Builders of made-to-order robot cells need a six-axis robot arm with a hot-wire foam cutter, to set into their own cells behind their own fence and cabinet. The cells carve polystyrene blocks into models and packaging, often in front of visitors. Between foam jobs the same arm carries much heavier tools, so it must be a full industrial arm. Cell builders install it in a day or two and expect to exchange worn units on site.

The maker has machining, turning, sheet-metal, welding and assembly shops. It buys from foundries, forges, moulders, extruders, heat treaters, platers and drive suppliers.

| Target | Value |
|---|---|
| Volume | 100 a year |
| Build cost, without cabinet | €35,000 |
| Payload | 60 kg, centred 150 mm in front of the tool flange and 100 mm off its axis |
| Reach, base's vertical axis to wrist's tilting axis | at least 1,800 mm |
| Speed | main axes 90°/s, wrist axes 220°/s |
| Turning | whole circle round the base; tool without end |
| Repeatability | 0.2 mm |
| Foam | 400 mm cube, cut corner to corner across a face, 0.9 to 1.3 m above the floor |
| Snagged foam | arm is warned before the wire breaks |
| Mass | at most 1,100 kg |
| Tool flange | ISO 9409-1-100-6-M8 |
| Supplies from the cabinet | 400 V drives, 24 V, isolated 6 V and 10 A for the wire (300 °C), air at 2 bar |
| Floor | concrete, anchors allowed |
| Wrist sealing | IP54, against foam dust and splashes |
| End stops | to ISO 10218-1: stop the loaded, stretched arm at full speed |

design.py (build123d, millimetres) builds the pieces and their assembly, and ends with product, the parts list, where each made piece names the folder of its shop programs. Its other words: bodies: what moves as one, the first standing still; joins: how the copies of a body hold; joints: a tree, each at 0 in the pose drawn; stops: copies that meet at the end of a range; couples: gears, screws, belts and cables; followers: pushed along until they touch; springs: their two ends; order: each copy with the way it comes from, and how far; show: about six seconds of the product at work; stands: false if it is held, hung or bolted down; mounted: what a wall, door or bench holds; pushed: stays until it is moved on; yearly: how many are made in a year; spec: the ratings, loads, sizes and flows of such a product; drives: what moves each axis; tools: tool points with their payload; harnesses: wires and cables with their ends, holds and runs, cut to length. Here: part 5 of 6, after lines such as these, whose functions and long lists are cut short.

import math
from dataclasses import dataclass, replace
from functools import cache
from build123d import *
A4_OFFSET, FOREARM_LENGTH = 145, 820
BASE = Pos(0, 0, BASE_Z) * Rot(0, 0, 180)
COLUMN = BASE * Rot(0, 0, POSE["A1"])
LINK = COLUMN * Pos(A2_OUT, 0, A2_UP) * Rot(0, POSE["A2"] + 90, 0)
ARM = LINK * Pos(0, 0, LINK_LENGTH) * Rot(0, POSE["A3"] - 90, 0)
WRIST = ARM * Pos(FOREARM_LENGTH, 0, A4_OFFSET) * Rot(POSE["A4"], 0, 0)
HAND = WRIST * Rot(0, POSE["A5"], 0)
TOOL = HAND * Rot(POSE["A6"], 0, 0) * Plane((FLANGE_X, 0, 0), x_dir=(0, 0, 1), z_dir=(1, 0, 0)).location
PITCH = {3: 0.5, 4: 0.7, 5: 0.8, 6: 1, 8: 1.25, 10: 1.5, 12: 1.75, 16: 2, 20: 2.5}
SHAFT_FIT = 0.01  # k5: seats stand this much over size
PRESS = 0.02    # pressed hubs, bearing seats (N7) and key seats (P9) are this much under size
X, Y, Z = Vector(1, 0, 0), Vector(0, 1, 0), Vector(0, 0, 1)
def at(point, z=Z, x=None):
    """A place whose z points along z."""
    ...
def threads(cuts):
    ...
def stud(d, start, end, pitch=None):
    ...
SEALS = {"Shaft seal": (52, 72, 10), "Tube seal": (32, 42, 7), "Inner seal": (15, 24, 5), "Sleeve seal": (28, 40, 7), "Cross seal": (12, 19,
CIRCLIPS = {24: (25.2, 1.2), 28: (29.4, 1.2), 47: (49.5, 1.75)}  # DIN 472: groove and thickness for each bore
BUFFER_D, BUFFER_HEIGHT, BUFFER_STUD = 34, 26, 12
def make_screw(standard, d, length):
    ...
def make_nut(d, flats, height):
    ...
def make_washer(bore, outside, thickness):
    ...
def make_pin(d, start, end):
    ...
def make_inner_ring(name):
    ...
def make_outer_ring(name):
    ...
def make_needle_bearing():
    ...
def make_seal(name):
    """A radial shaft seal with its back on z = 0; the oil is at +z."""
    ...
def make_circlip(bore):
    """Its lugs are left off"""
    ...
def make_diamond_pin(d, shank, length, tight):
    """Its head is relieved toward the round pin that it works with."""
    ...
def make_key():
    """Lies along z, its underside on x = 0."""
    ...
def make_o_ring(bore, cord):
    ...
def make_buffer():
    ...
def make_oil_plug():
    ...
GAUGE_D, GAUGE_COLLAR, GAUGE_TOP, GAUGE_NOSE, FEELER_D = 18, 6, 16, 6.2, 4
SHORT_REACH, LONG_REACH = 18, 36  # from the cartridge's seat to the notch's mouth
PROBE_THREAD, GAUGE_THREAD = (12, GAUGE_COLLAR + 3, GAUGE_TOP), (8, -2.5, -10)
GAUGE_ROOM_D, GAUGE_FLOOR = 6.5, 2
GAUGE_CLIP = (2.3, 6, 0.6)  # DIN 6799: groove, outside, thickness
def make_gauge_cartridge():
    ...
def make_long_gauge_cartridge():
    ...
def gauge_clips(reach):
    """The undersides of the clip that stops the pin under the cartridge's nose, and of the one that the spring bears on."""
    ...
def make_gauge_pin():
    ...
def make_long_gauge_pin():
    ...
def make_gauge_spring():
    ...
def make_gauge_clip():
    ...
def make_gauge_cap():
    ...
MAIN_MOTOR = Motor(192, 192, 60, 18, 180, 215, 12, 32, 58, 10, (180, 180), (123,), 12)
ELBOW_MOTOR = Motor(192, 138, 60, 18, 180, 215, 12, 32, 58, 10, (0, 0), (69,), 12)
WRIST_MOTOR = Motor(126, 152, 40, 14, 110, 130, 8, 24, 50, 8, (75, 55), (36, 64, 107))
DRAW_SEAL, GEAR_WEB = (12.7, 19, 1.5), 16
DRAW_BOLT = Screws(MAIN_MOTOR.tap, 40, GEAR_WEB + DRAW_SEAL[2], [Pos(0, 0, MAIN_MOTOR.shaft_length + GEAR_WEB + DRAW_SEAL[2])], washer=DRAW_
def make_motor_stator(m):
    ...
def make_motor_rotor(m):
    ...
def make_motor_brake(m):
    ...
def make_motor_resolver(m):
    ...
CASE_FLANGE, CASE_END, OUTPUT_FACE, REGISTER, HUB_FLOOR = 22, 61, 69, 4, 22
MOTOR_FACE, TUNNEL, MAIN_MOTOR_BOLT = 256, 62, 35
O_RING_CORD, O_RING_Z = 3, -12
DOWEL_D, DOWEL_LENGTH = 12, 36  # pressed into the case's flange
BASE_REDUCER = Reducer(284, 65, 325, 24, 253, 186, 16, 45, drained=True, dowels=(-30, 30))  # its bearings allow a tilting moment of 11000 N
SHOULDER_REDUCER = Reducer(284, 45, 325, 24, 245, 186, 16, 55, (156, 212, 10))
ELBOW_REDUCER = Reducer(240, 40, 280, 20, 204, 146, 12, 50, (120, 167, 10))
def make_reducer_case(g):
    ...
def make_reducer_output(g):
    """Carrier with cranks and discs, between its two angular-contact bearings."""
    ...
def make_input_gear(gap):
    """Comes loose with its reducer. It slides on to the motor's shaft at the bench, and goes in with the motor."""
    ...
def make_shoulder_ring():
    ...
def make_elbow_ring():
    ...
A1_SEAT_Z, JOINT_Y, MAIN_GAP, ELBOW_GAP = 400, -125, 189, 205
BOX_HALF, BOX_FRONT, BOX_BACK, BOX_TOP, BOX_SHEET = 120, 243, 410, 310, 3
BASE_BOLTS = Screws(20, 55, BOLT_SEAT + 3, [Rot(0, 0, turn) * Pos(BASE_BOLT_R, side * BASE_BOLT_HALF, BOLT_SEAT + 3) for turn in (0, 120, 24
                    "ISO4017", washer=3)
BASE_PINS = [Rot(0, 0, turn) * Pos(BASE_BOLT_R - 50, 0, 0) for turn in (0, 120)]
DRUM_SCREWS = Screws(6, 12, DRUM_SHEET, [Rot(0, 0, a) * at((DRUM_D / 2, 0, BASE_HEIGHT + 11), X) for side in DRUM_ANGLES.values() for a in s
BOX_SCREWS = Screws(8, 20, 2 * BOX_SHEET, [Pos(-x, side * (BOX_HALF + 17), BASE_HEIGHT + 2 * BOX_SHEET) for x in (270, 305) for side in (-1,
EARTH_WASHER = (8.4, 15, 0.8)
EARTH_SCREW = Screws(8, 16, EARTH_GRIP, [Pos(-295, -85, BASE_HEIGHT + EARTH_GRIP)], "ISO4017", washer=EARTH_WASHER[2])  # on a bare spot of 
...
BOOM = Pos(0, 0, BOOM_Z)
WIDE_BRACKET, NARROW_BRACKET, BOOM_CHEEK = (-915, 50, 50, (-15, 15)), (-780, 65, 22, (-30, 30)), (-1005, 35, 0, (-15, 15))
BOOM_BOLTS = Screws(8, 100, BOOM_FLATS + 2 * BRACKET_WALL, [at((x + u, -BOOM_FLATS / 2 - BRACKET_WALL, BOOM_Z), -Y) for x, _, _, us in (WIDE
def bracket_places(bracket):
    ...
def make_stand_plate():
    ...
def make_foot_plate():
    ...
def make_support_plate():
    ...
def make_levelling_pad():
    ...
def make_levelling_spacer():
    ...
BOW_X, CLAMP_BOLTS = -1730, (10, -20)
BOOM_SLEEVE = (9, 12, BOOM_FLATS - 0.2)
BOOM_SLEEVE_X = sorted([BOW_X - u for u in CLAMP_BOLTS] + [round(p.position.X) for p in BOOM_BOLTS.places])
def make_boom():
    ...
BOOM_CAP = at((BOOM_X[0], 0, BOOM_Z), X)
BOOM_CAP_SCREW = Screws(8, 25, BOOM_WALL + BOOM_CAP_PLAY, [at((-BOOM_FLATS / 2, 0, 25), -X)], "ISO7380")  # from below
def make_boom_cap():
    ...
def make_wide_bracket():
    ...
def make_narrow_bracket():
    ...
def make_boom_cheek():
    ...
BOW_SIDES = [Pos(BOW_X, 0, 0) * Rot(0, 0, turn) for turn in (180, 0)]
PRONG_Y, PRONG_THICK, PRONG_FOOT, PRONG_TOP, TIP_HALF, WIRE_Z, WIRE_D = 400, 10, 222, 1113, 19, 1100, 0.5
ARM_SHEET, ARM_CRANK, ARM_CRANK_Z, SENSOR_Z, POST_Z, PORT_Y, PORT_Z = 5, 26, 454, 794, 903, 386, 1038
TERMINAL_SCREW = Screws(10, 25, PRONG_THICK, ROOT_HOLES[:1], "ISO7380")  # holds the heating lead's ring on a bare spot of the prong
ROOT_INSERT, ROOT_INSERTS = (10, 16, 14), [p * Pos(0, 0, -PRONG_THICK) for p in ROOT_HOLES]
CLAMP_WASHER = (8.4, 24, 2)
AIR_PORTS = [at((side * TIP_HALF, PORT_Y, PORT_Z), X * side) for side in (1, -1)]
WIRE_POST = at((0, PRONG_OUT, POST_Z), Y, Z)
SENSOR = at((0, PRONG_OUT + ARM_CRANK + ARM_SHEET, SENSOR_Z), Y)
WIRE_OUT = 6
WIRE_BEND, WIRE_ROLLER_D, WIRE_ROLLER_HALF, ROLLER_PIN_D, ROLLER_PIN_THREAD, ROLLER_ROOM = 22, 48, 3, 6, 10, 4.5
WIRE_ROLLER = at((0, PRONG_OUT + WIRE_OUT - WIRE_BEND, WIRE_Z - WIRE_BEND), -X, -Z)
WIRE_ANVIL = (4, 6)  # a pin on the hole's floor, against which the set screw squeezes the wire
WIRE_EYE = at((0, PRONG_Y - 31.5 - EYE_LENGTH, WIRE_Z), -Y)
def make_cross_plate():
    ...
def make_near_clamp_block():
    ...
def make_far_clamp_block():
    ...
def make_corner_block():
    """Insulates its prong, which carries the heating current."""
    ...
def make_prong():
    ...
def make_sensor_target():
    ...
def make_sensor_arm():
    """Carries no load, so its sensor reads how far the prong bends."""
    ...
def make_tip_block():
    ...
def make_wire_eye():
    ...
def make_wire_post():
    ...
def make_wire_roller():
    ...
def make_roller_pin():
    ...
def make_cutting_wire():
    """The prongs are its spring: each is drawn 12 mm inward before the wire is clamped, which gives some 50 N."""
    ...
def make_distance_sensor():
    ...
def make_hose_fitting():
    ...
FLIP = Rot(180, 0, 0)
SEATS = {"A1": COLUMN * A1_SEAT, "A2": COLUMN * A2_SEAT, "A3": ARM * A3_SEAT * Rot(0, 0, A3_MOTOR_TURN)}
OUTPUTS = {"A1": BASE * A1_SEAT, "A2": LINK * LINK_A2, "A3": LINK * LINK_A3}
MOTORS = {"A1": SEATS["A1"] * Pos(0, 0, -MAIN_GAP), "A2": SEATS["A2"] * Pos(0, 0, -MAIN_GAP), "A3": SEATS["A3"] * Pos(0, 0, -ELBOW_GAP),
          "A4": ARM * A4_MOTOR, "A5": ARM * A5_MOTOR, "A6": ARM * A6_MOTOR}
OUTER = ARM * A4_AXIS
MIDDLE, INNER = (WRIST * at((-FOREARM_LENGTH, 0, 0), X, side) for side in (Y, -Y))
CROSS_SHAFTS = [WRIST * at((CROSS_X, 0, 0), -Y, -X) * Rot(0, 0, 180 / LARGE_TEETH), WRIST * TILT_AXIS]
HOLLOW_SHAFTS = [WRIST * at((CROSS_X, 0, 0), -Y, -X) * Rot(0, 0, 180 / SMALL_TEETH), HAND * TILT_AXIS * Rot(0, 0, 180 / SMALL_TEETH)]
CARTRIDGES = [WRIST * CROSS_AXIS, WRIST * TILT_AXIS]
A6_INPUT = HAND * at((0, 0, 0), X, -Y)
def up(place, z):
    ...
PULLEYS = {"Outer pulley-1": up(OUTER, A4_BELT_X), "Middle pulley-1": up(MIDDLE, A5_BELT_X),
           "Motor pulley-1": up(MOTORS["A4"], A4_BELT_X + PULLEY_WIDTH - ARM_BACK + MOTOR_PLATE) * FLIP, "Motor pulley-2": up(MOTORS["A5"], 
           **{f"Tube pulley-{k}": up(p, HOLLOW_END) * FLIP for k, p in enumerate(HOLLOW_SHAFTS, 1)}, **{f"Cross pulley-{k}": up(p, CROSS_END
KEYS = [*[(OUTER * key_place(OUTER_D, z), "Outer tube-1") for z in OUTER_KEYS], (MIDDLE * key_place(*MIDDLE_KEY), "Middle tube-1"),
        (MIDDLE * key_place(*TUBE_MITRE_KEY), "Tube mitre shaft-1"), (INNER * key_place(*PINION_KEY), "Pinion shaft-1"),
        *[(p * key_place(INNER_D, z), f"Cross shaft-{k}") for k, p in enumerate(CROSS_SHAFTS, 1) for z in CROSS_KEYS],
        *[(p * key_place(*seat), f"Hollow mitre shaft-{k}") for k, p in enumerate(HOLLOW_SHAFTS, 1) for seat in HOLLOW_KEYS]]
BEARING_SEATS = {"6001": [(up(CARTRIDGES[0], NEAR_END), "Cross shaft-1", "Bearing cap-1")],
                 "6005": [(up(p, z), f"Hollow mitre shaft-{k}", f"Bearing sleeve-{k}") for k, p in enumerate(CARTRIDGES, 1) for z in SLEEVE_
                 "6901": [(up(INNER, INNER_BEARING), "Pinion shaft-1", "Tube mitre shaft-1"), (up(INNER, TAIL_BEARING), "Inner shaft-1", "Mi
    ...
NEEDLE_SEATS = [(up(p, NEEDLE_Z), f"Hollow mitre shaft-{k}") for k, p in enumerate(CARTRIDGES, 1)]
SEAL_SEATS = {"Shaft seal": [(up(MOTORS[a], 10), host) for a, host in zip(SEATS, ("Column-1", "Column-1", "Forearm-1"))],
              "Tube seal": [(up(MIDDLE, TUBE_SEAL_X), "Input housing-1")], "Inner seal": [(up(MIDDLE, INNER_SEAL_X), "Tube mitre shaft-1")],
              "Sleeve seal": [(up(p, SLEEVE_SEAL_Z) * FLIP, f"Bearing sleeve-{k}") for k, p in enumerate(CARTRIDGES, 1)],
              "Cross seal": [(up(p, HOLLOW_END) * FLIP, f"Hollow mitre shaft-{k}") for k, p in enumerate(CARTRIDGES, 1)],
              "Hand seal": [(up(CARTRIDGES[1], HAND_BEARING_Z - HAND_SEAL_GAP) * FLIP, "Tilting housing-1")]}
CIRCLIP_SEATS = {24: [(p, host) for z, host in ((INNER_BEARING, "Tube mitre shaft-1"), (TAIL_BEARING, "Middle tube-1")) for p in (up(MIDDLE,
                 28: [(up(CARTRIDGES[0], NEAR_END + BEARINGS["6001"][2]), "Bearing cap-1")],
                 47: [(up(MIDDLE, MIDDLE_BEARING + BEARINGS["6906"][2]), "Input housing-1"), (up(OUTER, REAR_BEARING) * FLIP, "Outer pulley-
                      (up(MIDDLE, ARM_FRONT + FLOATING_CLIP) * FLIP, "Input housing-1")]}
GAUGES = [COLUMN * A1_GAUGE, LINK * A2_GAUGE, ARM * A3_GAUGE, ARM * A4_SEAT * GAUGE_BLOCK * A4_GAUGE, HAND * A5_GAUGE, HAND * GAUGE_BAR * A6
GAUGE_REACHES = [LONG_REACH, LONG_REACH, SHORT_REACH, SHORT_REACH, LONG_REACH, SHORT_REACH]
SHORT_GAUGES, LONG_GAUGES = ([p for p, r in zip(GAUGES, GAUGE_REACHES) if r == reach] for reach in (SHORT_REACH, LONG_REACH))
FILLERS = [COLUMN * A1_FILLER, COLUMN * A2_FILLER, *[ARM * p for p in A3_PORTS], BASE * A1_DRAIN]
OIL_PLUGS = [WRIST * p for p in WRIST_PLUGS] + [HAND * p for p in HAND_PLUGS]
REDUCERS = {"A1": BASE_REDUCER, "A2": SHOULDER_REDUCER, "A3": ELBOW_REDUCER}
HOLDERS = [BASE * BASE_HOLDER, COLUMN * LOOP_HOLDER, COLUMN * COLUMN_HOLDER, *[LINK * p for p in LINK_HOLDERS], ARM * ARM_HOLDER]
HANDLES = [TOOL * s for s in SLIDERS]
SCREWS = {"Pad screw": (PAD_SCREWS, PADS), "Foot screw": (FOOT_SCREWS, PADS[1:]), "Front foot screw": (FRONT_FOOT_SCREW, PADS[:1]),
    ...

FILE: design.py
          "Terminal screw": (TERMINAL_SCREW, BOW_SIDES), "Boom cap screw": (BOOM_CAP_SCREW, [BOOM_CAP]), "Earth screw": (EARTH_SCREW, [BASE]),
          "Base bolt": (BASE_BOLTS, [BASE]), "Drum screw": (DRUM_SCREWS, [BASE]), "Skirt screw": (SKIRT_SCREWS, [COLUMN]), "Box screw": (BOX_SCREWS, [BASE]),
          "Post screw": (POST_SCREWS, [BASE]), "Lid screw": (LID_SCREWS, [BASE]), "Plug box screw": (PLUG_BOX_SCREWS, [BASE]), "Plug lid screw": (PLUG_LID_SCREWS, [BASE]),
          "Socket screw": (SOCKET_SCREWS, [BASE * MOTOR_SOCKET]), "Board screw": (BOARD_SCREWS, [BASE * BOARD]), "Standoff screw": (STANDOFF_SCREWS, [BASE * BOARD]),
          "Holder screw": (HOLDER_SCREWS, HOLDERS), "Clip screw": (CLIP_SCREW, [MOTORS["A6"] * SPACER_CLIP]),
          "Hood screw": (HOOD_SCREWS, [BASE * HOOD]), "Entry screw": (ENTRY_SCREWS, [BASE * HOOD * p for p in ENTRIES]), "Box earth screw": (BOX_EARTH_SCREW, [BASE]),
          "Bond screw": (BOND_SCREW, [BASE]), "Gland screw": (GLAND_SCREWS, [BASE * p for p in GLANDS]), "Screen clamp screw": (SCREEN_SCREWS, [BASE * SCREEN_SEAT]),
          "Drag keeper screw": (KEEPER_SCREWS, [BASE]), "Bar keeper screw": (BAR_KEEPER_SCREWS, [ARM * p for p in BAR_KEEPERS]),
          "Retainer screw": (RETAINER_SCREWS, [ARM * RETAINER_SEAT]), "Input housing screw": (INPUT_SCREWS, [WRIST * A4_OUTPUT]),
          **{f"{a} case screw": (A1_CASE_SCREWS if a == "A1" else g.case_screws, [SEATS[a]]) for a, g in REDUCERS.items()}, "Dog screw": (DOG_SCREWS, [SEATS["A1"]]),
          **{f"{a} output screw": (g.output_screws, [OUTPUTS[a]]) for a, g in REDUCERS.items()}, "Draw bolt": (DRAW_BOLT, [MOTORS[a] for a in SEATS]),
          "Gauge block screw": (GAUGE_BLOCK_SCREWS, [ARM * A4_SEAT * GAUGE_BLOCK]), "Notch lug screw": (NOTCH_LUG_SCREWS, [WRIST * A4_OUTPUT * NOTCH_LUG]),
          "Gauge bar screw": (GAUGE_BAR_SCREWS, [HAND * GAUGE_BAR]), "Cross draw screw": (CROSS_DRAW_SCREW, CROSS_SHAFTS[1:]),
          "Coupling screw": (COUPLING_SCREWS, [INNER]), "A6 roller screw": (ROLLER_SCREWS[0], [WRIST]), "A5 roller screw": (ROLLER_SCREWS[1], [WRIST]),
          **{f"{a} motor screw": (MAIN_MOTOR.screws(MAIN_MOTOR_BOLT), [MOTORS[a]]) for a in SEATS},
          "A4 motor screw": (WRIST_MOTOR_SCREWS, [MOTORS["A4"]]), "A5 motor screw": (WRIST_MOTOR_SCREWS, [MOTORS["A5"]]), "A6 motor screw": (A6_MOTOR_SCREWS, [MOTORS["A6"]]),
          "Motor plate screw": (PLATE_SCREWS, [ARM]), "A4 case screw": (A4_CASE_SCREWS, [ARM * A4_SEAT]), "A4 output screw": (A4_OUTPUT_SCREWS, [WRIST * A4_OUTPUT]),
          "Wrist screw": (WRIST_SCREWS, [WRIST * A4_OUTPUT]), "Sleeve screw": (SLEEVE_SCREWS, CARTRIDGES), "Cover screw": (COVER_SCREWS, [WRIST]),
          "Bearing cap screw": (CAP_SCREWS, [WRIST * CAP_SEAT]), "A5 case screw": (A5_CASE_SCREWS, [HAND * A5_SEAT]), "A5 output screw": (A5_OUTPUT_SCREWS, [WRIST * A5_SEAT]),
          "A6 case screw": (A6_CASE_SCREWS, [HAND * A6_SEAT]), "A6 output screw": (FLANGE_SCREWS, [TOOL]), "Adapter screw": (ADAPTER_SCREWS, [TOOL]),
          "Stem screw": (ADAPTER_STEM_SCREWS, [TOOL]), "Head screw": (HEAD_STEM_SCREWS, [TOOL])}


def screw_places(name):
    pattern, frames = SCREWS[name]
    return [p for frame in frames for p in pattern.within(frame)]


def screws(name):
    pattern = SCREWS[name][0]
    return [p * make_screw(pattern.standard, pattern.d, pattern.length) for p in screw_places(name)]


if __name__ == "__main__":
    anchors = [foot * p for foot in FEET for p in ANCHORS]
    assembly = Compound(children=[
        make_stand_plate(),  # Stand plate-1
        *[p * make_foot_plate() for p in FEET],  # Foot plate
        SUPPORT * make_support_plate(),  # Support plate-1
        *[p * make_levelling_pad() for p in PADS],  # Levelling pad
        *[p * make_levelling_spacer() for p in PADS],  # Levelling spacer
        *[p * make_pin(16, -FOOT_THICK, 52) for p in anchors],  # Anchor stud
        *[p * make_washer(17, 30, 3) for p in anchors],  # Anchor washer
        *[up(p, 3) * make_nut(16, 24, 14.8) for p in anchors],  # Anchor nut
        BOOM * make_boom(),  # Boom-1
        BOOM_CAP * make_boom_cap(),  # Boom cap-1
        *[at((x, -BOOM_SLEEVE[2] / 2, BOOM_Z), Y) * make_washer(*BOOM_SLEEVE) for x in BOOM_SLEEVE_X],  # Boom sleeve
        *[p * make_wide_bracket() for p in bracket_places(WIDE_BRACKET)],  # Wide bracket
        *[p * make_narrow_bracket() for p in bracket_places(NARROW_BRACKET)],  # Narrow bracket
        *[p * make_boom_cheek() for p in bracket_places(BOOM_CHEEK)],  # Boom cheek
        *[up(p, -BOOM_BOLTS.grip) * FLIP * make_nut(8, 13, 6.8) for p in BOOM_BOLTS.places],  # Boom nut
        *[p * make_cross_plate() for p in BOW_SIDES],  # Cross plate
        BOW_SIDES[0] * make_near_clamp_block(),  # Near clamp block-1
        BOW_SIDES[1] * make_far_clamp_block(),  # Far clamp block-1
        *[up(p, -CLAMP_WASHER[2]) * make_washer(*CLAMP_WASHER) for p in screw_places("Clamp block screw")],  # Clamp washer
        *[p * make_corner_block() for p in BOW_SIDES],  # Corner block
        *[side * p * FLIP * make_washer(*ROOT_INSERT) for side in BOW_SIDES for p in ROOT_INSERTS],  # Root insert
        *[p * make_prong() for p in BOW_SIDES],  # Prong
        *[p * make_sensor_target() for p in BOW_SIDES],  # Sensor target
        *[p * make_sensor_arm() for p in BOW_SIDES],  # Sensor arm
        *[up(p, -2) * make_washer(10.5, 20, 2) for p in screw_places("Prong screw")],  # Prong washer
        *[p * make_tip_block() for p in BOW_SIDES],  # Tip block
        MOTORS["A6"] * SPACER_PLUG * make_pin(8, -6, 0),  # Drilling plug-1

        *[p * port * make_hose_fitting() for p, port in zip(BOW_SIDES, AIR_PORTS)],  # Hose fitting
        *[p * port * make_pin(10, -10, 0) for p, port in zip(BOW_SIDES, AIR_PORTS[::-1])],  # Port plug
        *[p * WIRE_ROLLER * make_wire_roller() for p in BOW_SIDES],  # Wire roller
        *[p * WIRE_EYE * make_wire_eye() for p in BOW_SIDES],  # Wire eye
        *[p * WIRE_ROLLER * make_roller_pin() for p in BOW_SIDES],  # Roller pin
        *[p * WIRE_POST * make_wire_post() for p in BOW_SIDES],  # Wire post
        *[up(p * WIRE_POST, -PRONG_THICK) * FLIP * make_nut(12, 18, 6) for p in BOW_SIDES],  # Post nut
        *[up(p * WIRE_POST, WIRE_OUT + WIRE_D / 2 + 12) * make_pin(5, -12, 0) for p in BOW_SIDES],  # Wire set screw
        *[up(p * WIRE_POST, WIRE_OUT - WIRE_D / 2) * FLIP * make_pin(WIRE_ANVIL[0], 0, WIRE_ANVIL[1]) for p in BOW_SIDES],  # Wire anvil
        Pos(BOW_X, 0, 0) * make_cutting_wire(),  # Cutting wire-1
        *[p * SENSOR * make_distance_sensor() for p in BOW_SIDES],  # Distance sensor
        *[up(p * SENSOR, z) * make_nut(30, 41, 5) for p in BOW_SIDES for z in (0, -ARM_SHEET - 5)],  # Sensor nut
        BASE * make_base(),  # Base-1
        BASE * make_drag_block(),  # Drag block-1
        *[BASE * p * make_drag_buffer() for p in DRAG_BUFFERS],  # Drag buffer
        BASE * make_drag_keeper(),  # Drag keeper-1
        SEATS["A1"] * make_stop_dog(),  # Stop dog-1
        *[SEATS["A1"] * p * make_pin(DOWEL_D + SHAFT_FIT, 0, DOWEL_LENGTH) for p in BASE_REDUCER.dowel_places],  # Dog dowel
        up(BASE * A1_DRAIN_MOUTH, -0.375 * A1_DRAIN_RING[1]) * make_o_ring(*A1_DRAIN_RING),  # Drain O-ring-1
        up(BASE * BASE_PINS[0], -16) * make_pin(12, 0, 30),  # Base pin-1
        up(BASE * BASE_PINS[1], -16) * Rot(0, 0, -60) * make_diamond_pin(12, 16, 30, 2 * PRESS),  # Diamond pin-1
        *[up(p, -3) * make_washer(21, 37, 3) for p in screw_places("Base bolt")],  # Base washer
        BASE * make_drum_front(),  # Drum front-1
        BASE * make_drum_rear(),  # Drum rear-1
        *[COLUMN * Rot(0, 0, SKIRT_MIDDLE + half) * make_drum_skirt() for half in (0, 180)],  # Drum skirt
        BASE * make_connection_box(),  # Connection box-1
        BASE * make_box_floor(),  # Box floor-1
        up(screw_places("Earth screw")[0], -EARTH_SCREW.washer) * make_washer(*EARTH_WASHER),  # Earth lock washer-1
        BASE * make_box_lid(),  # Box lid-1
        *[BASE * p * make_clinch_nut() for p in CLINCH_NUTS],  # Clinch nut
        BASE * make_plug_box(),  # Plug box-1
        BASE * make_plug_box_lid(),  # Plug box lid-1
        BASE * make_gauge_post(),  # Gauge post-1
        BASE * NOTCH_ROD * make_notch_rod(),  # Notch rod-1
        BASE * BOARD * make_converter_board(),  # Converter board-1
        *[BASE * BOARD * Pos(u, v, -BOARD_STANDOFF) * make_nut(3, 5.5, BOARD_STANDOFF) for u, v in BOARD_HOLES],  # Board standoff
        BASE * up(BOND_SCREW.places[0], -BOX_SHEET) * FLIP * make_nut(8, 13, 6.8),  # Bond nut-1
        BASE * HOOD * make_converter_hood(),  # Converter hood-1
        BASE * HOOD * make_hood_gasket(),  # Hood gasket-1
        *[BASE * HOOD * p * make_cable_entry() for p in ENTRIES],  # Cable entry
        up(screw_places("Box earth screw")[0], -BOX_EARTH_SCREW.washer) * make_washer(*BOX_EARTH_WASHER),  # Box earth washer-1
        BASE * MOTOR_SOCKET * make_motor_socket(),  # Power socket-1
        BASE * MOTOR_SOCKET * make_motor_plug(),  # Power plug-1
        BASE * DATA_SOCKET * make_data_socket(),  # Data socket-1
        up(BASE * DATA_SOCKET, -BOX_SHEET) * FLIP * make_nut(20, 24, 4),  # Data socket nut-1
        *[BASE * p * make_hose_gland() for p in GLANDS],  # Hose gland
        BASE * SCREEN_SEAT * make_screen_clamp(),  # Screen clamp-1
        *[up(p, -HOOD_SCREWS.washer) * make_washer(*HOOD_WASHER) for p in screw_places("Hood screw")],  # Hood washer
        *[up(p, -PLUG_BOX_SCREWS.washer) * make_washer(*PLUG_BOX_WASHER) for p in screw_places("Plug box screw")],  # Plug box washer
        *[p * make_hose_holder(LARGE_HOSE) for p in HOLDERS[:3]],  # Large hose holder
        *[p * make_hose_holder(SMALL_HOSE) for p in HOLDERS[3:]],  # Small hose holder
        *[p * make_hose_cap(LARGE_HOSE) for p in HOLDERS[:3]],  # Large hose cap
        *[p * make_hose_cap(SMALL_HOSE) for p in HOLDERS[3:]],  # Small hose cap
        MOTORS["A6"] * SPACER_CLIP * make_cable_clip(),  # Cable clip-1
        COLUMN * make_column(),  # Column-1
        *[up(p, -2) * make_pin(12, -12, 0) for p in FILLERS],  # Filler plug
        up(COLUMN * DRAIN_PIPE, -DRAIN_RING[1] / 3) * make_o_ring(*DRAIN_RING),  # Drain pipe O-ring-1
        COLUMN * DRAIN_PIPE * make_drain_pipe(),  # Drain pipe-1
        LINK * make_link_arm(),  # Link arm-1
        ARM * make_forearm(),  # Forearm-1
        *[p * make_buffer() for p in [COLUMN * b for b in A2_BUFFERS] + [ARM * b for b in A3_BUFFERS]],  # Stop buffer
        *[p * make_gauge_cartridge() for p in SHORT_GAUGES],  # Gauge cartridge
        *[p * make_long_gauge_cartridge() for p in LONG_GAUGES],  # Long gauge cartridge
        *[p * make_gauge_pin() for p in SHORT_GAUGES],  # Gauge pin
        *[p * make_long_gauge_pin() for p in LONG_GAUGES],  # Long gauge pin
        *[up(p, GAUGE_FLOOR) * make_gauge_spring() for p in GAUGES],  # Gauge spring
        *[up(p, z) * make_gauge_clip() for p, reach in zip(GAUGES, GAUGE_REACHES) for z in gauge_clips(reach)],  # Gauge clip
        *[p * make_gauge_cap() for p in GAUGES],  # Gauge cap
        ARM * A4_SEAT * GAUGE_BLOCK * make_gauge_block(),  # Gauge block-1
        WRIST * A4_OUTPUT * NOTCH_LUG * make_notch_lug(),  # Notch lug-1
        HAND * GAUGE_BAR * make_gauge_bar(),  # Gauge bar-1
        SEATS["A1"] * make_reducer_case(BASE_REDUCER),  # Base reducer case-1
        OUTPUTS["A1"] * make_reducer_output(BASE_REDUCER),  # Base reducer output-1
        SEATS["A1"] * make_input_gear(MAIN_GAP),  # Base reducer input-1
        SEATS["A2"] * make_reducer_case(SHOULDER_REDUCER),  # Main reducer case-1
        OUTPUTS["A2"] * make_reducer_output(SHOULDER_REDUCER),  # Main reducer output-1
        SEATS["A2"] * make_input_gear(MAIN_GAP),  # Main reducer input-1
        *[up(SEATS[a], O_RING_Z) * make_o_ring(REDUCERS[a].pilot - 5, O_RING_CORD) for a in ("A1", "A2")],  # Main O-ring
        up(OUTPUTS["A2"], OUTPUT_FACE + HUB_FLOOR) * make_shoulder_ring(),  # Shoulder ring-1
        up(OUTPUTS["A3"], OUTPUT_FACE + HUB_FLOOR) * make_elbow_ring(),  # Elbow ring-1
        SEATS["A3"] * make_reducer_case(ELBOW_REDUCER),  # Elbow reducer case-1
        OUTPUTS["A3"] * make_reducer_output(ELBOW_REDUCER),  # Elbow reducer output-1
        SEATS["A3"] * make_input_gear(ELBOW_GAP),  # Elbow reducer input-1
        up(SEATS["A3"], O_RING_Z) * make_o_ring(ELBOW_REDUCER.pilot - 5, O_RING_CORD),  # Elbow O-ring-1
        *[up(p, -DRAW_BOLT.washer) * make_washer(*DRAW_SEAL) for p in screw_places("Draw bolt")],  # Draw bolt seal
        *[p * make_seal("Shaft seal") for p, _ in SEAL_SEATS["Shaft seal"]],  # Shaft seal
        *[p * make_seal("Tube seal") for p, _ in SEAL_SEATS["Tube seal"]],  # Tube seal
        *[p * make_seal("Inner seal") for p, _ in SEAL_SEATS["Inner seal"]],  # Inner seal
        *[p * make_seal("Sleeve seal") for p, _ in SEAL_SEATS["Sleeve seal"]],  # Sleeve seal
        *[p * make_seal("Cross seal") for p, _ in SEAL_SEATS["Cross seal"]],  # Cross seal
        *[p * make_seal("Hand seal") for p, _ in SEAL_SEATS["Hand seal"]],  # Hand seal
        *[p * make_circlip(24) for p, _ in CIRCLIP_SEATS[24]],  # Circlip 24
        *[p * make_circlip(28) for p, _ in CIRCLIP_SEATS[28]],  # Circlip 28
        *[p * make_circlip(47) for p, _ in CIRCLIP_SEATS[47]],  # Circlip 47
        *[p * make_oil_plug() for p in OIL_PLUGS],  # Oil plug
        *[MOTORS[a] * make_motor_stator(MAIN_MOTOR) for a in ("A1", "A2")],  # Main motor stator
        *[MOTORS[a] * make_motor_rotor(MAIN_MOTOR) for a in ("A1", "A2")],  # Main motor rotor
        *[MOTORS[a] * make_motor_brake(MAIN_MOTOR) for a in ("A1", "A2")],  # Main motor brake
        *[MOTORS[a] * make_motor_resolver(MAIN_MOTOR) for a in ("A1", "A2")],  # Main motor resolver
        MOTORS["A3"] * make_motor_stator(ELBOW_MOTOR),  # Elbow motor stator-1
        MOTORS["A3"] * make_motor_rotor(ELBOW_MOTOR),  # Elbow motor rotor-1
        MOTORS["A3"] * make_motor_brake(ELBOW_MOTOR),  # Elbow motor brake-1
        MOTORS["A3"] * make_motor_resolver(ELBOW_MOTOR),  # Elbow motor resolver-1
        *[MOTORS[a] * make_motor_stator(WRIST_MOTOR) for a in ("A4", "A5", "A6")],  # Wrist motor stator
        *[p * make_motor_rotor(WRIST_MOTOR) for p in (MOTORS["A4"], MOTORS["A5"], up(INNER, A6_MOTOR.position.X))],  # Wrist motor rotor
        *[MOTORS[a] * make_motor_brake(WRIST_MOTOR) for a in ("A4", "A5", "A6")],  # Wrist motor brake
        *[MOTORS[a] * make_motor_resolver(WRIST_MOTOR) for a in ("A4", "A5", "A6")],  # Wrist motor resolver
        ARM * make_motor_plate(),  # Motor plate-1
        ARM * up(PLATE_PINS[0], -PLATE_PIN[1]) * make_pin(PLATE_PIN[0], 0, PLATE_PIN[2]),  # Plate pin-1
        ARM * up(at(PLATE_PINS[1].position, -X, (0, -1, 3)), -PLATE_PIN[1]) * make_diamond_pin(*PLATE_PIN, PRESS),  # Plate diamond pin-1
        *[ARM * p * make_nut_bar() for p in NUT_BARS],  # Nut bar
        *[ARM * p * make_bar_keeper() for p in BAR_KEEPERS],  # Bar keeper
        ARM * RETAINER_SEAT * make_bearing_retainer(),  # Bearing retainer-1
        MOTORS["A6"] * make_motor_spacer(),  # Motor spacer-1
        *[ARM * p * make_belt_cap() for p in BELT_CAPS],  # Belt cap
        ARM * CLIP_POST * make_clip_post(),  # Clip post-1
        OUTER * make_outer_tube(),  # Outer tube-1
        MIDDLE * make_middle_tube(),  # Middle tube-1
        INNER * make_inner_shaft(),  # Inner shaft-1
        up(MIDDLE, MIDDLE_END) * make_large_spline_sleeve(),  # Large spline sleeve-1
        up(INNER, INNER_END) * make_small_spline_sleeve(),  # Small spline sleeve-1
        MIDDLE * make_tube_mitre_shaft(),  # Tube mitre shaft-1
        INNER * make_pinion_shaft(),  # Pinion shaft-1
        INNER * make_coupling(),  # Coupling-1
        *[p * make_cross_shaft() for p in CROSS_SHAFTS],  # Cross shaft
        *[p * make_hollow_mitre_shaft() for p in HOLLOW_SHAFTS],  # Hollow mitre shaft
        *[p * make_mitre_gear(*SMALL_GEAR) for p in (up(INNER, APEX) * FLIP, A6_INPUT)],  # Small mitre gear
        *[p * make_mitre_gear(*HOLLOW_GEAR) for p in HOLLOW_SHAFTS],  # Hollow mitre gear
        up(MIDDLE, APEX) * FLIP * make_mitre_gear(*TUBE_GEAR),  # Tube mitre gear-1
        CROSS_SHAFTS[0] * FLIP * make_mitre_gear(*CROSS_GEAR),  # Cross mitre gear-1
        *[p * FLIP * make_small_setting_ring() for p in (up(INNER, APEX - SMALL_BACK), up(CROSS_SHAFTS[0], -CROSS_BACK))],  # Small setting ring
        up(MIDDLE, APEX - TUBE_BACK) * FLIP * make_large_setting_ring(),  # Large setting ring-1
        *[up(p, SMALL_BACK) * make_washer(*GEAR_SHIM) for p in HOLLOW_SHAFTS],  # Gear shim
        PULLEYS["Outer pulley-1"] * make_pulley(*OUTER_PULLEY),  # Outer pulley-1
        PULLEYS["Middle pulley-1"] * make_pulley(*MIDDLE_PULLEY),  # Middle pulley-1
        *[PULLEYS[f"Motor pulley-{k}"] * make_pulley(*MOTOR_PULLEY) for k in (1, 2)],  # Motor pulley
        *[PULLEYS[f"Tube pulley-{k}"] * make_pulley(*TUBE_PULLEY) for k in (1, 2)],  # Tube pulley
        *[PULLEYS[f"Cross pulley-{k}"] * make_pulley(*CROSS_PULLEY) for k in (1, 2)],  # Cross pulley
        *[ARM * at((x, 0, A4_OFFSET), X, way) * make_belt(MOTOR_PITCH) for x, way in ((A4_BELT_X, -Z), (A5_BELT_X, Y))],  # Rear belt
        *[WRIST * p * make_belt(-CROSS_X, ROLLER) for p in WRIST_BELTS],  # Wrist belt
        *[WRIST * up(p, k * ROLLER_POST[2]) * make_tension_roller() for k, p in enumerate(ROLLER_SEATS)],  # Tension roller
        WRIST * ROLLER_SEATS[1] * make_washer(*ROLLER_POST),  # Roller post-1
        *[p * make_key() for p, _ in KEYS],  # Key
        *[p * make_needle_bearing() for p, _ in NEEDLE_SEATS],  # Needle bearing
        *[p * make_inner_ring("6001") for p, _, _ in BEARING_SEATS["6001"]],  # Bearing 6001 inner
        *[p * make_outer_ring("6001") for p, _, _ in BEARING_SEATS["6001"]],  # Bearing 6001 outer
        *[p * make_inner_ring("6005") for p, _, _ in BEARING_SEATS["6005"]],  # Bearing 6005 inner
        *[p * make_outer_ring("6005") for p, _, _ in BEARING_SEATS["6005"]],  # Bearing 6005 outer
        *[p * make_inner_ring("6901") for p, _, _ in BEARING_SEATS["6901"]],  # Bearing 6901 inner
        *[p * make_outer_ring("6901") for p, _, _ in BEARING_SEATS["6901"]],  # Bearing 6901 outer
        *[p * make_inner_ring("6906") for p, _, _ in BEARING_SEATS["6906"]],  # Bearing 6906 inner
        *[p * make_outer_ring("6906") for p, _, _ in BEARING_SEATS["6906"]],  # Bearing 6906 outer
        *[p * make_inner_ring("6909") for p, _, _ in BEARING_SEATS["6909"]],  # Bearing 6909 inner
        *[p * make_outer_ring("6909") for p, _, _ in BEARING_SEATS["6909"]],  # Bearing 6909 outer
        *[p * make_inner_ring("6911") for p, _, _ in BEARING_SEATS["6911"]],  # Bearing 6911 inner
        *[p * make_outer_ring("6911") for p, _, _ in BEARING_SEATS["6911"]],  # Bearing 6911 outer
        ARM * A4_SEAT * make_a4_case(),  # A4 reducer case-1
        WRIST * A4_OUTPUT * make_a4_output(),  # A4 reducer output-1
        ARM * A4_SEAT * make_a4_input(),  # A4 reducer input-1
        WRIST * A4_OUTPUT * make_wrist_ring(),  # Wrist ring-1
        WRIST * A4_OUTPUT * make_input_housing(),  # Input housing-1
        WRIST * make_wrist_body(),  # Wrist body-1
        WRIST * make_belt_cover(),  # Belt cover-1
        WRIST * CAP_SEAT * make_bearing_cap(),  # Bearing cap-1
        *[p * make_bearing_sleeve() for p in CARTRIDGES],  # Bearing sleeve
        up(WRIST * STOP_PIN, -STOP_PIN_LENGTH) * make_pin(STOP_PIN_D, 0, STOP_PIN_LENGTH),  # Stop pin-1
        up(WRIST * A5_SEAT, A5_FACE - CENTRE_PIN_IN) * make_centre_pin(),  # Centre pin-1
        HAND * make_tilting_housing(),  # Tilting housing-1
        HAND * A5_SEAT * make_a5_case(),  # A5 reducer case-1
        WRIST * A5_SEAT * make_a5_output(),  # A5 reducer output-1
        WRIST * A5_SEAT * make_a5_input(),  # A5 reducer input-1
        HAND * A6_SEAT * make_a6_case(),  # A6 reducer case-1
        TOOL * A6_OUTPUT * make_a6_output(),  # A6 reducer output-1
        up(A6_INPUT, A6_SEAT_X) * make_a6_input(),  # A6 reducer input-1
        TOOL * make_tool_flange(),  # Tool flange-1
        up(TOOL * FLANGE_PIN, -8) * make_pin(8, 0, 16),  # Flange pin-1
        TOOL * make_gripper_adapter(),  # Gripper adapter-1
        TOOL * make_gripper_stem(),  # Gripper stem-1
        TOOL * make_gripper_head(),  # Gripper head-1
        *[up(p, -GRIP_BUSH[2] - 1) * make_washer(*GRIP_BUSH) for p in HANDLES],  # Grip bush
        *[p * make_handle() for p in HANDLES],  # Handle
        *[up(p, -8) * make_pin(5, 0, 16) for p in HANDLES],  # Handle pin
        *[p * Pos(x, 0, 0) * make_needle() for p in HANDLES for x in (-NEEDLE_HALF, NEEDLE_HALF)],  # Needle
        TOOL * make_foam_block(),  # Foam block-1
        *screws("Pad screw"),  # Pad screw
        *screws("Foot screw"),  # Foot screw
        *screws("Front foot screw"),  # Front foot screw
        *screws("Boom bolt"),  # Boom bolt
        *screws("Wide bracket screw"),  # Wide bracket screw
        *screws("Narrow bracket screw"),  # Narrow bracket screw
        *screws("Cross plate screw"),  # Cross plate screw
        *screws("Clamp block screw"),  # Clamp block screw
        *screws("Prong screw"),  # Prong screw
        *screws("Tip screw"),  # Tip screw
        *screws("Terminal screw"),  # Terminal screw
        *screws("Boom cap screw"),  # Boom cap screw
        *screws("Earth screw"),  # Earth screw
        *screws("Base bolt"),  # Base bolt
        *screws("Drum screw"),  # Drum screw
        *screws("Skirt screw"),  # Skirt screw

        *screws("Box screw"),  # Box screw
        *screws("Post screw"),  # Post screw
        *screws("Lid screw"),  # Lid screw
        *screws("Plug box screw"),  # Plug box screw
        *screws("Plug lid screw"),  # Plug lid screw
        *screws("Socket screw"),  # Socket screw
        *screws("Board screw"),  # Board screw
        *screws("Standoff screw"),  # Standoff screw
        *screws("Holder screw"),  # Holder screw
        *screws("Clip screw"),  # Clip screw
        *screws("A1 case screw"),  # A1 case screw
        *screws("A2 case screw"),  # A2 case screw
        *screws("A3 case screw"),  # A3 case screw
        *screws("A1 output screw"),  # A1 output screw
        *screws("A2 output screw"),  # A2 output screw
        *screws("A3 output screw"),  # A3 output screw
        *screws("A1 motor screw"),  # A1 motor screw
        *screws("A2 motor screw"),  # A2 motor screw
        *screws("A3 motor screw"),  # A3 motor screw
        *screws("A4 motor screw"),  # A4 motor screw
        *screws("A5 motor screw"),  # A5 motor screw
        *screws("A6 motor screw"),  # A6 motor screw
        *screws("Motor plate screw"),  # Motor plate screw
        *screws("A4 case screw"),  # A4 case screw
        *screws("A4 output screw"),  # A4 output screw
        *screws("Wrist screw"),  # Wrist screw
        *screws("Sleeve screw"),  # Sleeve screw
        *screws("Cover screw"),  # Cover screw
        *screws("Bearing cap screw"),  # Bearing cap screw
        *screws("A5 case screw"),  # A5 case screw
        *screws("A5 output screw"),  # A5 output screw
        *screws("A6 case screw"),  # A6 case screw
        *screws("A6 output screw"),  # A6 output screw
        *screws("Adapter screw"),  # Adapter screw
        *screws("Stem screw"),  # Stem screw
        *screws("Head screw"),  # Head screw
        *screws("Hood screw"),  # Hood screw
        *screws("Entry screw"),  # Entry screw
        *screws("Box earth screw"),  # Box earth screw
        *screws("Bond screw"),  # Bond screw
        *screws("Dog screw"),  # Dog screw
        *screws("Draw bolt"),  # Draw bolt
        *screws("Gauge block screw"),  # Gauge block screw
        *screws("Notch lug screw"),  # Notch lug screw
        *screws("Gauge bar screw"),  # Gauge bar screw
        *screws("Cross draw screw"),  # Cross draw screw
        *screws("Coupling screw"),  # Coupling screw
        *screws("A6 roller screw"),  # A6 roller screw
        *screws("A5 roller screw"),  # A5 roller screw
        *screws("Gland screw"),  # Gland screw
        *screws("Screen clamp screw"),  # Screen clamp screw
        *screws("Drag keeper screw"),  # Drag keeper screw
        *screws("Bar keeper screw"),  # Bar keeper screw
        *screws("Retainer screw"),  # Retainer screw
        *screws("Input housing screw"),  # Input housing screw
    ])


# ---------------------------------------------------------------- Product
ORANGE, BLACK, GREY, ANODISED = "#f08a1c paint", "black paint", "dark grey paint", "#222326 anodised"
# Before they are machined, the light-alloy castings are sent out to be treated to T6, and the iron ones to be stress-relieved
STEEL, ALU, CAST_ALU, IRON = "mild steel S235", "aluminium 6061-T6", "aluminium A356", "ductile iron"
MADE = {"Stand plate": (STEEL, GREY), "Foot plate": (STEEL, GREY), "Support plate": (STEEL, GREY), "Levelling pad": (STEEL, GREY), "Levelling spacer": (STEEL, GREY),
        "Boom": ("aluminium 6063-T6", ANODISED), "Boom cap": ("acetal (POM)", "black plastic"), "Wide bracket": (ALU, ANODISED),
        "Narrow bracket": (ALU, ANODISED), "Boom cheek": (ALU, ANODISED), "Cross plate": (ALU, ORANGE),
        "Near clamp block": (ALU, ANODISED), "Far clamp block": (ALU, ANODISED), "Corner block": ("acetal (POM)", "black plastic"),
        "Prong": (ALU, ORANGE), "Sensor arm": ("aluminium 5052-H32", ORANGE), "Tip block": (ALU, ANODISED), "Sensor target": ("steel DC01", "zinc steel"),
        "Wire post": ("brass C360", "nickel"), "Base": (IRON, ORANGE), "Drum front": ("steel DC01", BLACK), "Drum rear": ("steel DC01", BLACK), "Drum skirt": ("steel DC01", BLACK),
        "Connection box": ("steel DC01", GREY), "Box floor": ("steel DC01", GREY), "Box lid": ("steel DC01", GREY), "Plug box": (ALU, GREY), "Plug box lid": (ALU, GREY),
        "Gauge post": (STEEL, BLACK), "Converter board": ("FR4", "green"), "Column": (IRON, ORANGE), "Link arm": (CAST_ALU, ORANGE), "Forearm": (CAST_ALU, ORANGE),
        "Gauge cartridge": ("free-cutting steel 11SMnPb30", "zinc steel"), "Motor plate": (ALU, ORANGE), "Motor spacer": (ALU, ANODISED),
        "Outer tube": ("steel C45", "steel"), "Middle tube": ("steel C45", "steel"), "Inner shaft": ("steel C45", "steel"), "Cross shaft": ("steel C45", "steel"),
        "Hollow mitre shaft": ("steel C45", "steel"), "Small setting ring": ("steel C45", "steel"), "Large setting ring": ("steel C45", "steel"), "Nut bar": ("steel C45", "zinc steel"),
        "Shoulder ring": (STEEL, "zinc steel"), "Elbow ring": (STEEL, "zinc steel"), "Drag block": ("steel C45", "blackened steel"), "Stop dog": ("alloy steel 42CrMo4", "blackened steel"),
        "Gauge block": (ALU, "aluminium"), "Notch lug": ("stainless steel 303", "stainless steel"), "Gauge bar": (ALU, "aluminium"),
        "Converter hood": (ALU, "aluminium"), "Hood gasket": ("rubber EPDM", "black rubber"), "Wrist ring": (ALU, ORANGE), "Wrist body": (CAST_ALU, ORANGE), "Belt cover": (CAST_ALU, ORANGE),
        "Bearing cap": (ALU, ORANGE), "Bearing sleeve": ("steel C45", "steel"), "Tilting housing": (CAST_ALU, ORANGE), "Tool flange": ("steel C45", "blackened steel"),
        "Gripper adapter": (ALU, ANODISED), "Gripper stem": ("aluminium 7075-T6", ANODISED), "Gripper head": (ALU, ANODISED),
        "Handle": (ALU, ORANGE), "Needle": ("stainless steel 304", "stainless steel"),
        "Tube mitre shaft": ("steel C45", "steel"), "Pinion shaft": ("steel C45", "steel"), "Large spline sleeve": ("steel C45", "steel"), "Small spline sleeve": ("steel C45", "steel"),
        "Input housing": (ALU, "aluminium"), "Bearing retainer": ("steel DC01", "zinc steel"), "Bar keeper": ("steel DC01", "zinc steel"),
        "Drag buffer": (STEEL, "zinc steel"), "Drag keeper": (STEEL, "zinc steel"), "Screen clamp": (ALU, "aluminium"), "Notch rod": ("free-cutting steel 11SMnPb30", "blackened steel"),
        "Long gauge cartridge": ("free-cutting steel 11SMnPb30", "zinc steel"), "Gauge pin": ("stainless steel 303", "stainless steel"),
        "Long gauge pin": ("stainless steel 303", "stainless steel"), "Gauge spring": ("stainless steel 304", "stainless steel")}


def bought(name, finish, material, grams, holes=None, **more):
    return {"bought": name, "finish": finish, "material": material, "grams": grams, **({"threads": holes} if holes else {}), **more}


def nut_thread(d, pitch, height):
    return [{"male": False, "d": d, "pitch": pitch, "from": (0, 0, 0), "to": (0, 0, height)}]


def motor_pieces(kind, name, grams, shaft_holes=()):
    looks = (("stator", "#26272a paint", "aluminium"), ("rotor", "steel", "steel"), ("brake", "blackened steel", "steel"), ("resolver", "copper", "steel"))
    return {f"{kind} motor {part}": bought(name, finish, material, g, threads(shaft_holes) if part == "rotor" else None) for (part, finish, material), g in zip(looks, grams)}


def reducer_pieces(kind, name, grams, output_holes, case_holes=()):
    parts = (("case", ORANGE, case_holes), ("output", "steel", output_holes), ("input", "steel", ()))
    return {f"{kind} reducer {part}": bought(name, finish, "steel", g, threads(holes)) for (part, finish, holes), g in zip(parts, grams)}


DRY_SCREWS = ("Earth screw", "Box earth screw", "Bond screw", "Socket screw", "Plug lid screw", "Plug box screw", "Hood screw", "Entry screw", "Screen clamp screw",
              "Boom cap screw", "Cross plate screw")  # their threads carry the earth, or lie in plastic
PIECES = {**{name: {"folder": name.lower().replace(" ", "_"), "material": material, "finish": finish} for name, (material, finish) in MADE.items()},
          **{name: {"bought": f"{s.standard} M{s.d}x{s.length}" + ("" if name in DRY_SCREWS else " with thread lock")} for name, (s, _) in SCREWS.items()},
          **motor_pieces("Main", "AC servo motor 400 V 27 N m 4500 rpm with resolver and 24 V brake 30 N m", (17500, 7000, 2200, 170), DRAW_BOLT.tapped()),
          **motor_pieces("Elbow", "AC servo motor 400 V 18 N m 4500 rpm with resolver and 24 V brake 23 N m", (12500, 4000, 2200, 170), DRAW_BOLT.tapped()),
          **motor_pieces("Wrist", "AC servo motor 400 V 6 N m 4500 rpm with resolver and 24 V brake 8 N m", (4600, 2300, 800, 220)),
          **reducer_pieces("Base", "cycloidal reducer size 500, ratio 159, with main bearings", (18000, 39000, 1900), BASE_REDUCER.output_holes),
          **reducer_pieces("Main", "cycloidal reducer size 320, ratio 185, with main bearings", (15000, 28000, 1900), SHOULDER_REDUCER.output_holes),
          **reducer_pieces("Elbow", "cycloidal reducer size 160, ratio 171, with main bearings", (10000, 17000, 2000), ELBOW_REDUCER.output_holes),
          **reducer_pieces("A4", "hollow cycloidal reducer size 170, ratio 69, sealed, with main bearings", (5000, 5500, 700), A4_OUTPUT_SCREWS.tapped(), GAUGE_BLOCK_SCREWS.tapped(GAUGE_BLOCK)),
          **reducer_pieces("A5", "cycloidal reducer size 25, ratio 81, with main bearings", (2800, 2500, 150), A5_OUTPUT_SCREWS.tapped()),
          **reducer_pieces("A6", "cycloidal reducer size 20, ratio 59, with main bearings", (1700, 2000, 300), A6_OUTPUT_HOLES),
          **{f"Bearing {name} {part}": bought(f"ball bearing {name}{kind}", "steel", "steel", share * grams)
             for name, kind, grams in (("6001", " C3", 22), ("6005", "-2Z C3, greased for life", 80)) for part, share in (("inner", 0.35), ("outer", 0.65))},
          **{f"Bearing {name} {part}": bought(f"sealed ball bearing {name}-2RS{play}", "steel", "steel", share * grams)
             for name, play, grams in (("6901", " C3", 11), ("6906", " C3", 50), ("6909", "", 130), ("6911", "", 190)) for part, share in (("inner", 0.35), ("outer", 0.65))},
          "Needle bearing": bought("drawn-cup needle bearing HK1210", "steel", "steel", 5),
          "Key": bought("parallel key DIN 6885 A 4x4x12", "steel", "steel", 1.4),
          **{f"{kind} mitre gear": bought(f"Zerol mitre gear, module {MODULE}, {teeth} teeth, hardened and ground, bore {bore} with keyway", "steel", "steel", grams)
             for kind, (teeth, bore, *_), grams in (("Small", SMALL_GEAR, 115), ("Hollow", HOLLOW_GEAR, 100), ("Tube", TUBE_GEAR, 310), ("Cross", CROSS_GEAR, 280))},
          **{f"{kind} pulley": bought(f"toothed pulley HTD {PULLEY_TEETH}-5M-15, {more}", "steel", "steel", grams) for kind, more, grams in (
              ("Cross", "flanged, with taper clamping bush 12", 480), ("Tube", "flanged, with taper clamping bush 25", 420), ("Motor", "bore 24 with keyway", 490),
              ("Middle", "flanged, bore 30 with keyway", 400), ("Outer", "flanged, stepped bore 45 and 47 with keyway and circlip groove", 325))},
          "Rear belt": bought("toothed belt HTD 465-5M, 15 wide", "black rubber", "rubber", 30), "Wrist belt": bought("toothed belt HTD 720-5M, 15 wide", "black rubber", "rubber", 45),
          "Tension roller": bought("eccentric tension roller 36x20 on sealed ball bearings", "steel", "steel", 130), "Roller post": bought("spacer sleeve 8.4x16x23", "zinc steel", "steel", 26),
          "Coupling": bought("bellows coupling 15 N m with clamping hubs, bores 24 and 12", "aluminium", "aluminium", 190, threads(COUPLING_SCREWS.tapped(through=22))),
          "Gear shim": bought("pack of shims DIN 988 22x30x3", "steel", "steel", 7.5),
          "Main O-ring": {"bought": f"ORING {SHOULDER_REDUCER.pilot - 5}x{O_RING_CORD}"}, "Elbow O-ring": {"bought": f"ORING {ELBOW_REDUCER.pilot - 5}x{O_RING_CORD}"},
          "Drain O-ring": {"bought": "ORING {}x{}".format(*A1_DRAIN_RING)},
          **{name: bought("radial shaft seal {}x{}x{} FKM".format(*size), "black rubber", "rubber FKM", grams) for (name, size), grams in zip(SEALS.items(), (35, 8, 3, 10, 2, 18))},
          **{f"Circlip {bore}": bought(f"circlip DIN 472 {bore}x{thick}", "blackened steel", "spring steel", grams, flexible=True)
             for (bore, (_, thick)), grams in zip(CIRCLIPS.items(), (1.4, 1.8, 6.7))},
          "Drain pipe": bought("oil drain pipe M12, 130 long, with cap nut", "brass", "brass", 190, stud(12, -2, -14)),
          "Drain pipe O-ring": {"bought": "ORING {}x{}".format(*DRAIN_RING)}, "Draw bolt seal": bought("bonded seal 12.7x19x1.5, steel with FKM lip", "zinc steel", "steel", 1.5),
          "Dog dowel": bought(f"hardened dowel pin ISO 8734 {DOWEL_D}x{DOWEL_LENGTH}", "steel", "steel", 32), "Gauge clip": {"bought": f"DIN6799 {GAUGE_CLIP[0]}"},
          "Wire eye": bought("flanged alumina eyelet 6, bore 2.5", "white plastic", "ceramic", 1.8),
          "Gauge cap": bought("screw cap M12", "zinc steel", "steel", 15, [{"male": False, "d": 12, "pitch": PITCH[12], "from": (0, 0, GAUGE_COLLAR), "to": (0, 0, GAUGE_TOP + 0.6)}]),
          "Cable entry": bought("half of a split EMC cable entry for six cables, with conductive seal and screen contacts", "aluminium", "aluminium", 95),
          "Wire roller": bought("ceramic wire guide roller 48, bore 6", "white plastic", "ceramic", 38),
          "Roller pin": bought("shoulder screw 6x24, M5, with folding ring", "stainless steel", "stainless steel", 11, stud(5, -ROLLER_ROOM, -ROLLER_ROOM - ROLLER_PIN_THREAD)),
          "Oil plug": bought("screw plug M12 with sealing ring", "zinc steel", "steel", 12, stud(12, 0, -8)),
          "Stop buffer": bought("polyurethane stop buffer 34x26 with M8 stud", "black rubber", "rubber", 45, stud(8, 0, -BUFFER_STUD)),
          "Belt cap": bought("push-in blanking cap 40", "dark grey plastic", "LDPE", 13), "Clip post": bought("round spacer 20x14, M6 stud and M8 thread", ORANGE, "aluminium", 11, stud(6, 0, -9)),
          **{f"{size} hose {part}": bought(f"{name} for corrugated hose, size {bore}", "black plastic", "PA6", grams) for size, bore in (("Large", LARGE_HOSE), ("Small", SMALL_HOSE))
             for part, name, grams in (("holder", "saddle", 30), ("cap", "snap-on clip", 12))},
          "Cable clip": bought("P-clip 12", "black plastic", "PA6", 3),
          "Hose gland": bought(f"flange gland for corrugated hose, size {LARGE_HOSE}, with seals and locking clip", "black plastic", "PA6", 35),
          "Hood washer": bought("serrated lock washer DIN 6798 A 4.3", "zinc steel", "steel", 0.14), "Plug box washer": bought("serrated lock washer DIN 6798 A 6.4", "zinc steel", "steel", 0.35),
          "Power socket": bought("heavy-duty connector housing with locking clip, size 16 B, 40 poles and earth contact, 16 A 500 V", "aluminium", "aluminium", 250),
          "Power plug": bought("heavy-duty connector hood size 16 B, 40 poles and earth contact, 16 A 500 V", "aluminium", "aluminium", 380),
          "Data socket": bought("M23 panel socket, 12 poles", "nickel", "brass", 45, stud(20, 0, -12, 1.5)),
          "Data socket nut": bought("lock nut M20x1.5", "nickel", "brass", 6, nut_thread(20, 1.5, 4)),
          "Board standoff": bought("hexagon spacer M3x10", "nickel", "brass", 1.6, nut_thread(3, 0.5, BOARD_STANDOFF)),
          "Distance sensor": bought("inductive distance sensor M30, 1 to 15 mm on steel, 24 V, 0 to 10 V", "nickel", "brass", 150, stud(30, 15, -26, 1.5)),
          "Sensor nut": bought("lock nut M30x1.5", "nickel", "brass", 30, nut_thread(30, 1.5, 5)),
          "Hose fitting": bought("push-in fitting M10 for 8 mm hose, with 1 mm orifice", "nickel", "brass", 25, stud(10, 0, -8)),
          "Cutting wire": {"bought": "tungsten heating wire 0.5 mm, 5.5 V 38 W", "finish": "steel", "flexible": True},
          "Grip bush": bought("rubber bush 4.6x10x8", "black rubber", "rubber NBR", 0.6),
          "Foam block": bought("expanded polystyrene block", "#eef0c4 foam", "foam", 1200, prop=True),
          "Anchor stud": bought("floor anchor M16", "blackened steel", "steel", 110, stud(16, 52, 0)),
          "Anchor washer": {"bought": "ISO7089 M16"}, "Anchor nut": {"bought": "ISO4032 M16"}, "Boom nut": {"bought": "ISO4032 M8"}, "Post nut": {"bought": "ISO4035 M12"},
          "Bond nut": {"bought": "ISO4032 M8"}, "Prong washer": {"bought": "ISO7089 M10"}, "Base washer": {"bought": "ISO7089 M20"}, "Drilling plug": {"bought": "ISO4026 M8x6 with thread sealant"},
          "Port plug": {"bought": "ISO4026 M10x10 with thread sealant"},
          "Wire set screw": {"bought": "ISO4026 M5x12"}, "Base pin": {"bought": "ISO2338 12x30"}, "Stop pin": {"bought": f"ISO2338 {STOP_PIN_D}x{STOP_PIN_LENGTH}"}, "Flange pin": {"bought": "ISO2338 8x16"},
          "Plate pin": {"bought": "ISO2338 6x16"}, "Filler plug": {"bought": "ISO4026 M12x12 with thread sealant"}, "Clinch nut": {"bought": "CLINCH M6"},
          "Boom sleeve": bought("spacer sleeve 9x12x80", "zinc steel", "steel", 31), "Wire anvil": {"bought": "ISO2338 4x6"},
          "Root insert": bought("threaded bush M10 in M16, 14 long", "brass", "brass", 13, stud(ROOT_INSERT[1], 0, ROOT_INSERT[2]) + nut_thread(10, 1.5, ROOT_INSERT[2])),
          "Earth lock washer": bought("serrated lock washer DIN 6798 A 8.4", "zinc steel", "steel", 0.8), "Box earth washer": bought("serrated lock washer DIN 6798 A 5.3", "zinc steel", "steel", 0.3),
          "Clamp washer": bought("washer ISO 7093 8.4x24x2", "zinc steel", "steel", 6), "Centre pin": bought("dowel pin ISO 8735 16x32 with pulling thread", "steel", "steel", 45),
          "Handle pin": {"bought": "ISO2338 5x16"}, "Diamond pin": bought("diamond locating pin 12x30", "steel", "steel", 22),
          "Plate diamond pin": bought("diamond locating pin 6x16", "steel", "steel", 3)}
for piece, studs in (("Gauge cartridge", (GAUGE_THREAD, PROBE_THREAD)), ("Long gauge cartridge", (GAUGE_THREAD, PROBE_THREAD)), ("Drag buffer", (CRUSH_STUD,)), ("Notch rod", (ROD_STUD,))):
    PIECES[piece]["threads"] = [thread for sizes in studs for thread in stud(*sizes)]
for piece, features in (("Column", COLUMN_CUTS), ("Link arm", LINK_CUTS), ("Forearm", FOREARM_CUTS), ("Gauge block", GAUGE_BLOCK_CUTS), ("Tilting housing", TILTING_CUTS), ("Gauge bar", GAUGE_BAR_CUTS),
                        ("Base", BASE_CUTS), ("Gauge post", POST_CUTS)):
    PIECES[piece]["threads"] = threads(features)
for piece in ("Prong screw", "Prong washer", "Tip screw", "Boom bolt", "Box screw", "Pad screw", "Anchor nut", "Anchor washer", "Wrist screw", "A5 case screw", "A6 case screw"):
    PIECES[piece]["finish"] = "blackened steel"
for piece in ("Skirt screw", "Post screw", "Bond screw"):
    PIECES[piece]["finish"] = "zinc steel"


def copies(name, *numbers):
    """The named copies of a piece, or all copies of a screw."""
    return [f"{name}-{k}" for k in numbers or range(1, len(screw_places(name)) + 1)]


def first(name, count):
    return copies(name, *range(1, count + 1))


def way(place, sign=1):
    return Plane(place).z_dir * sign


UNITS = {"A1": ("Main", 1), "A2": ("Main", 2), "A3": ("Elbow", 1), "A4": ("Wrist", 1), "A5": ("Wrist", 2), "A6": ("Wrist", 3)}


def motor(axis, part):
    return f"{UNITS[axis][0]} motor {part}-{UNITS[axis][1]}"


def reducer(axis, part):
    return {"A1": "Base", "A2": "Main", "A3": "Elbow"}.get(axis, axis) + f" reducer {part}-1"


def o_ring(axis):
    return f"{UNITS[axis][0]} O-ring-{UNITS[axis][1]}"


def motor_case(axis):
    return [motor(axis, part) for part in ("stator", "brake", "resolver")] + copies(f"{axis} motor screw")


def gear_side(axis, part):
    return [reducer(axis, part), *copies(f"{axis} {part} screw"), *([o_ring(axis)] if axis in SEATS and part == "case" else [])]


def gauge_copy(k, part):
    reach = GAUGE_REACHES[k - 1]
    return f"{'Long gauge' if reach == LONG_REACH else 'Gauge'} {part}-{GAUGE_REACHES[:k].count(reach)}"


def gauge(*numbers):
    return [c for k in numbers for c in (gauge_copy(k, "cartridge"), f"Gauge spring-{k}", f"Gauge cap-{k}")]


def holder_copy(k, part="holder"):
    return f"Large hose {part}-{k}" if k <= 3 else f"Small hose {part}-{k - 3}"


def holder(*numbers):
    return [c for k in numbers for c in (holder_copy(k), holder_copy(k, "cap"), *copies("Holder screw", 2 * k - 1, 2 * k))]


def slider_rods(k):
    return [f"Handle pin-{k}", *copies("Needle", 2 * k - 1, 2 * k)]


def bearing(name, k=1):
    return [f"Bearing {name} inner-{k}", f"Bearing {name} outer-{k}"]


CLAMPED = [("Coupling-1", "Inner shaft-1"), (motor("A6", "rotor"), "Coupling-1")]
# These slide on, and their taper bushes are then drawn from the front to a press fit, as they stand here
BUSHED = [(f"{pulley}-{k}", f"{shaft}-{k}") for pulley, shaft in (("Cross pulley", "Cross shaft"), ("Tube pulley", "Hollow mitre shaft")) for k in (1, 2)]
# These outer rings are pushed in by hand: they lie between circlips or under the retainer, or they float
PUSHED = [("Bearing 6909 outer-1", "Forearm-1"), ("Bearing 6906 outer-3", "Input housing-1"), *[(bearing("6901", k)[1], seat[2]) for k, seat in enumerate(BEARING_SEATS["6901"], 1)]]
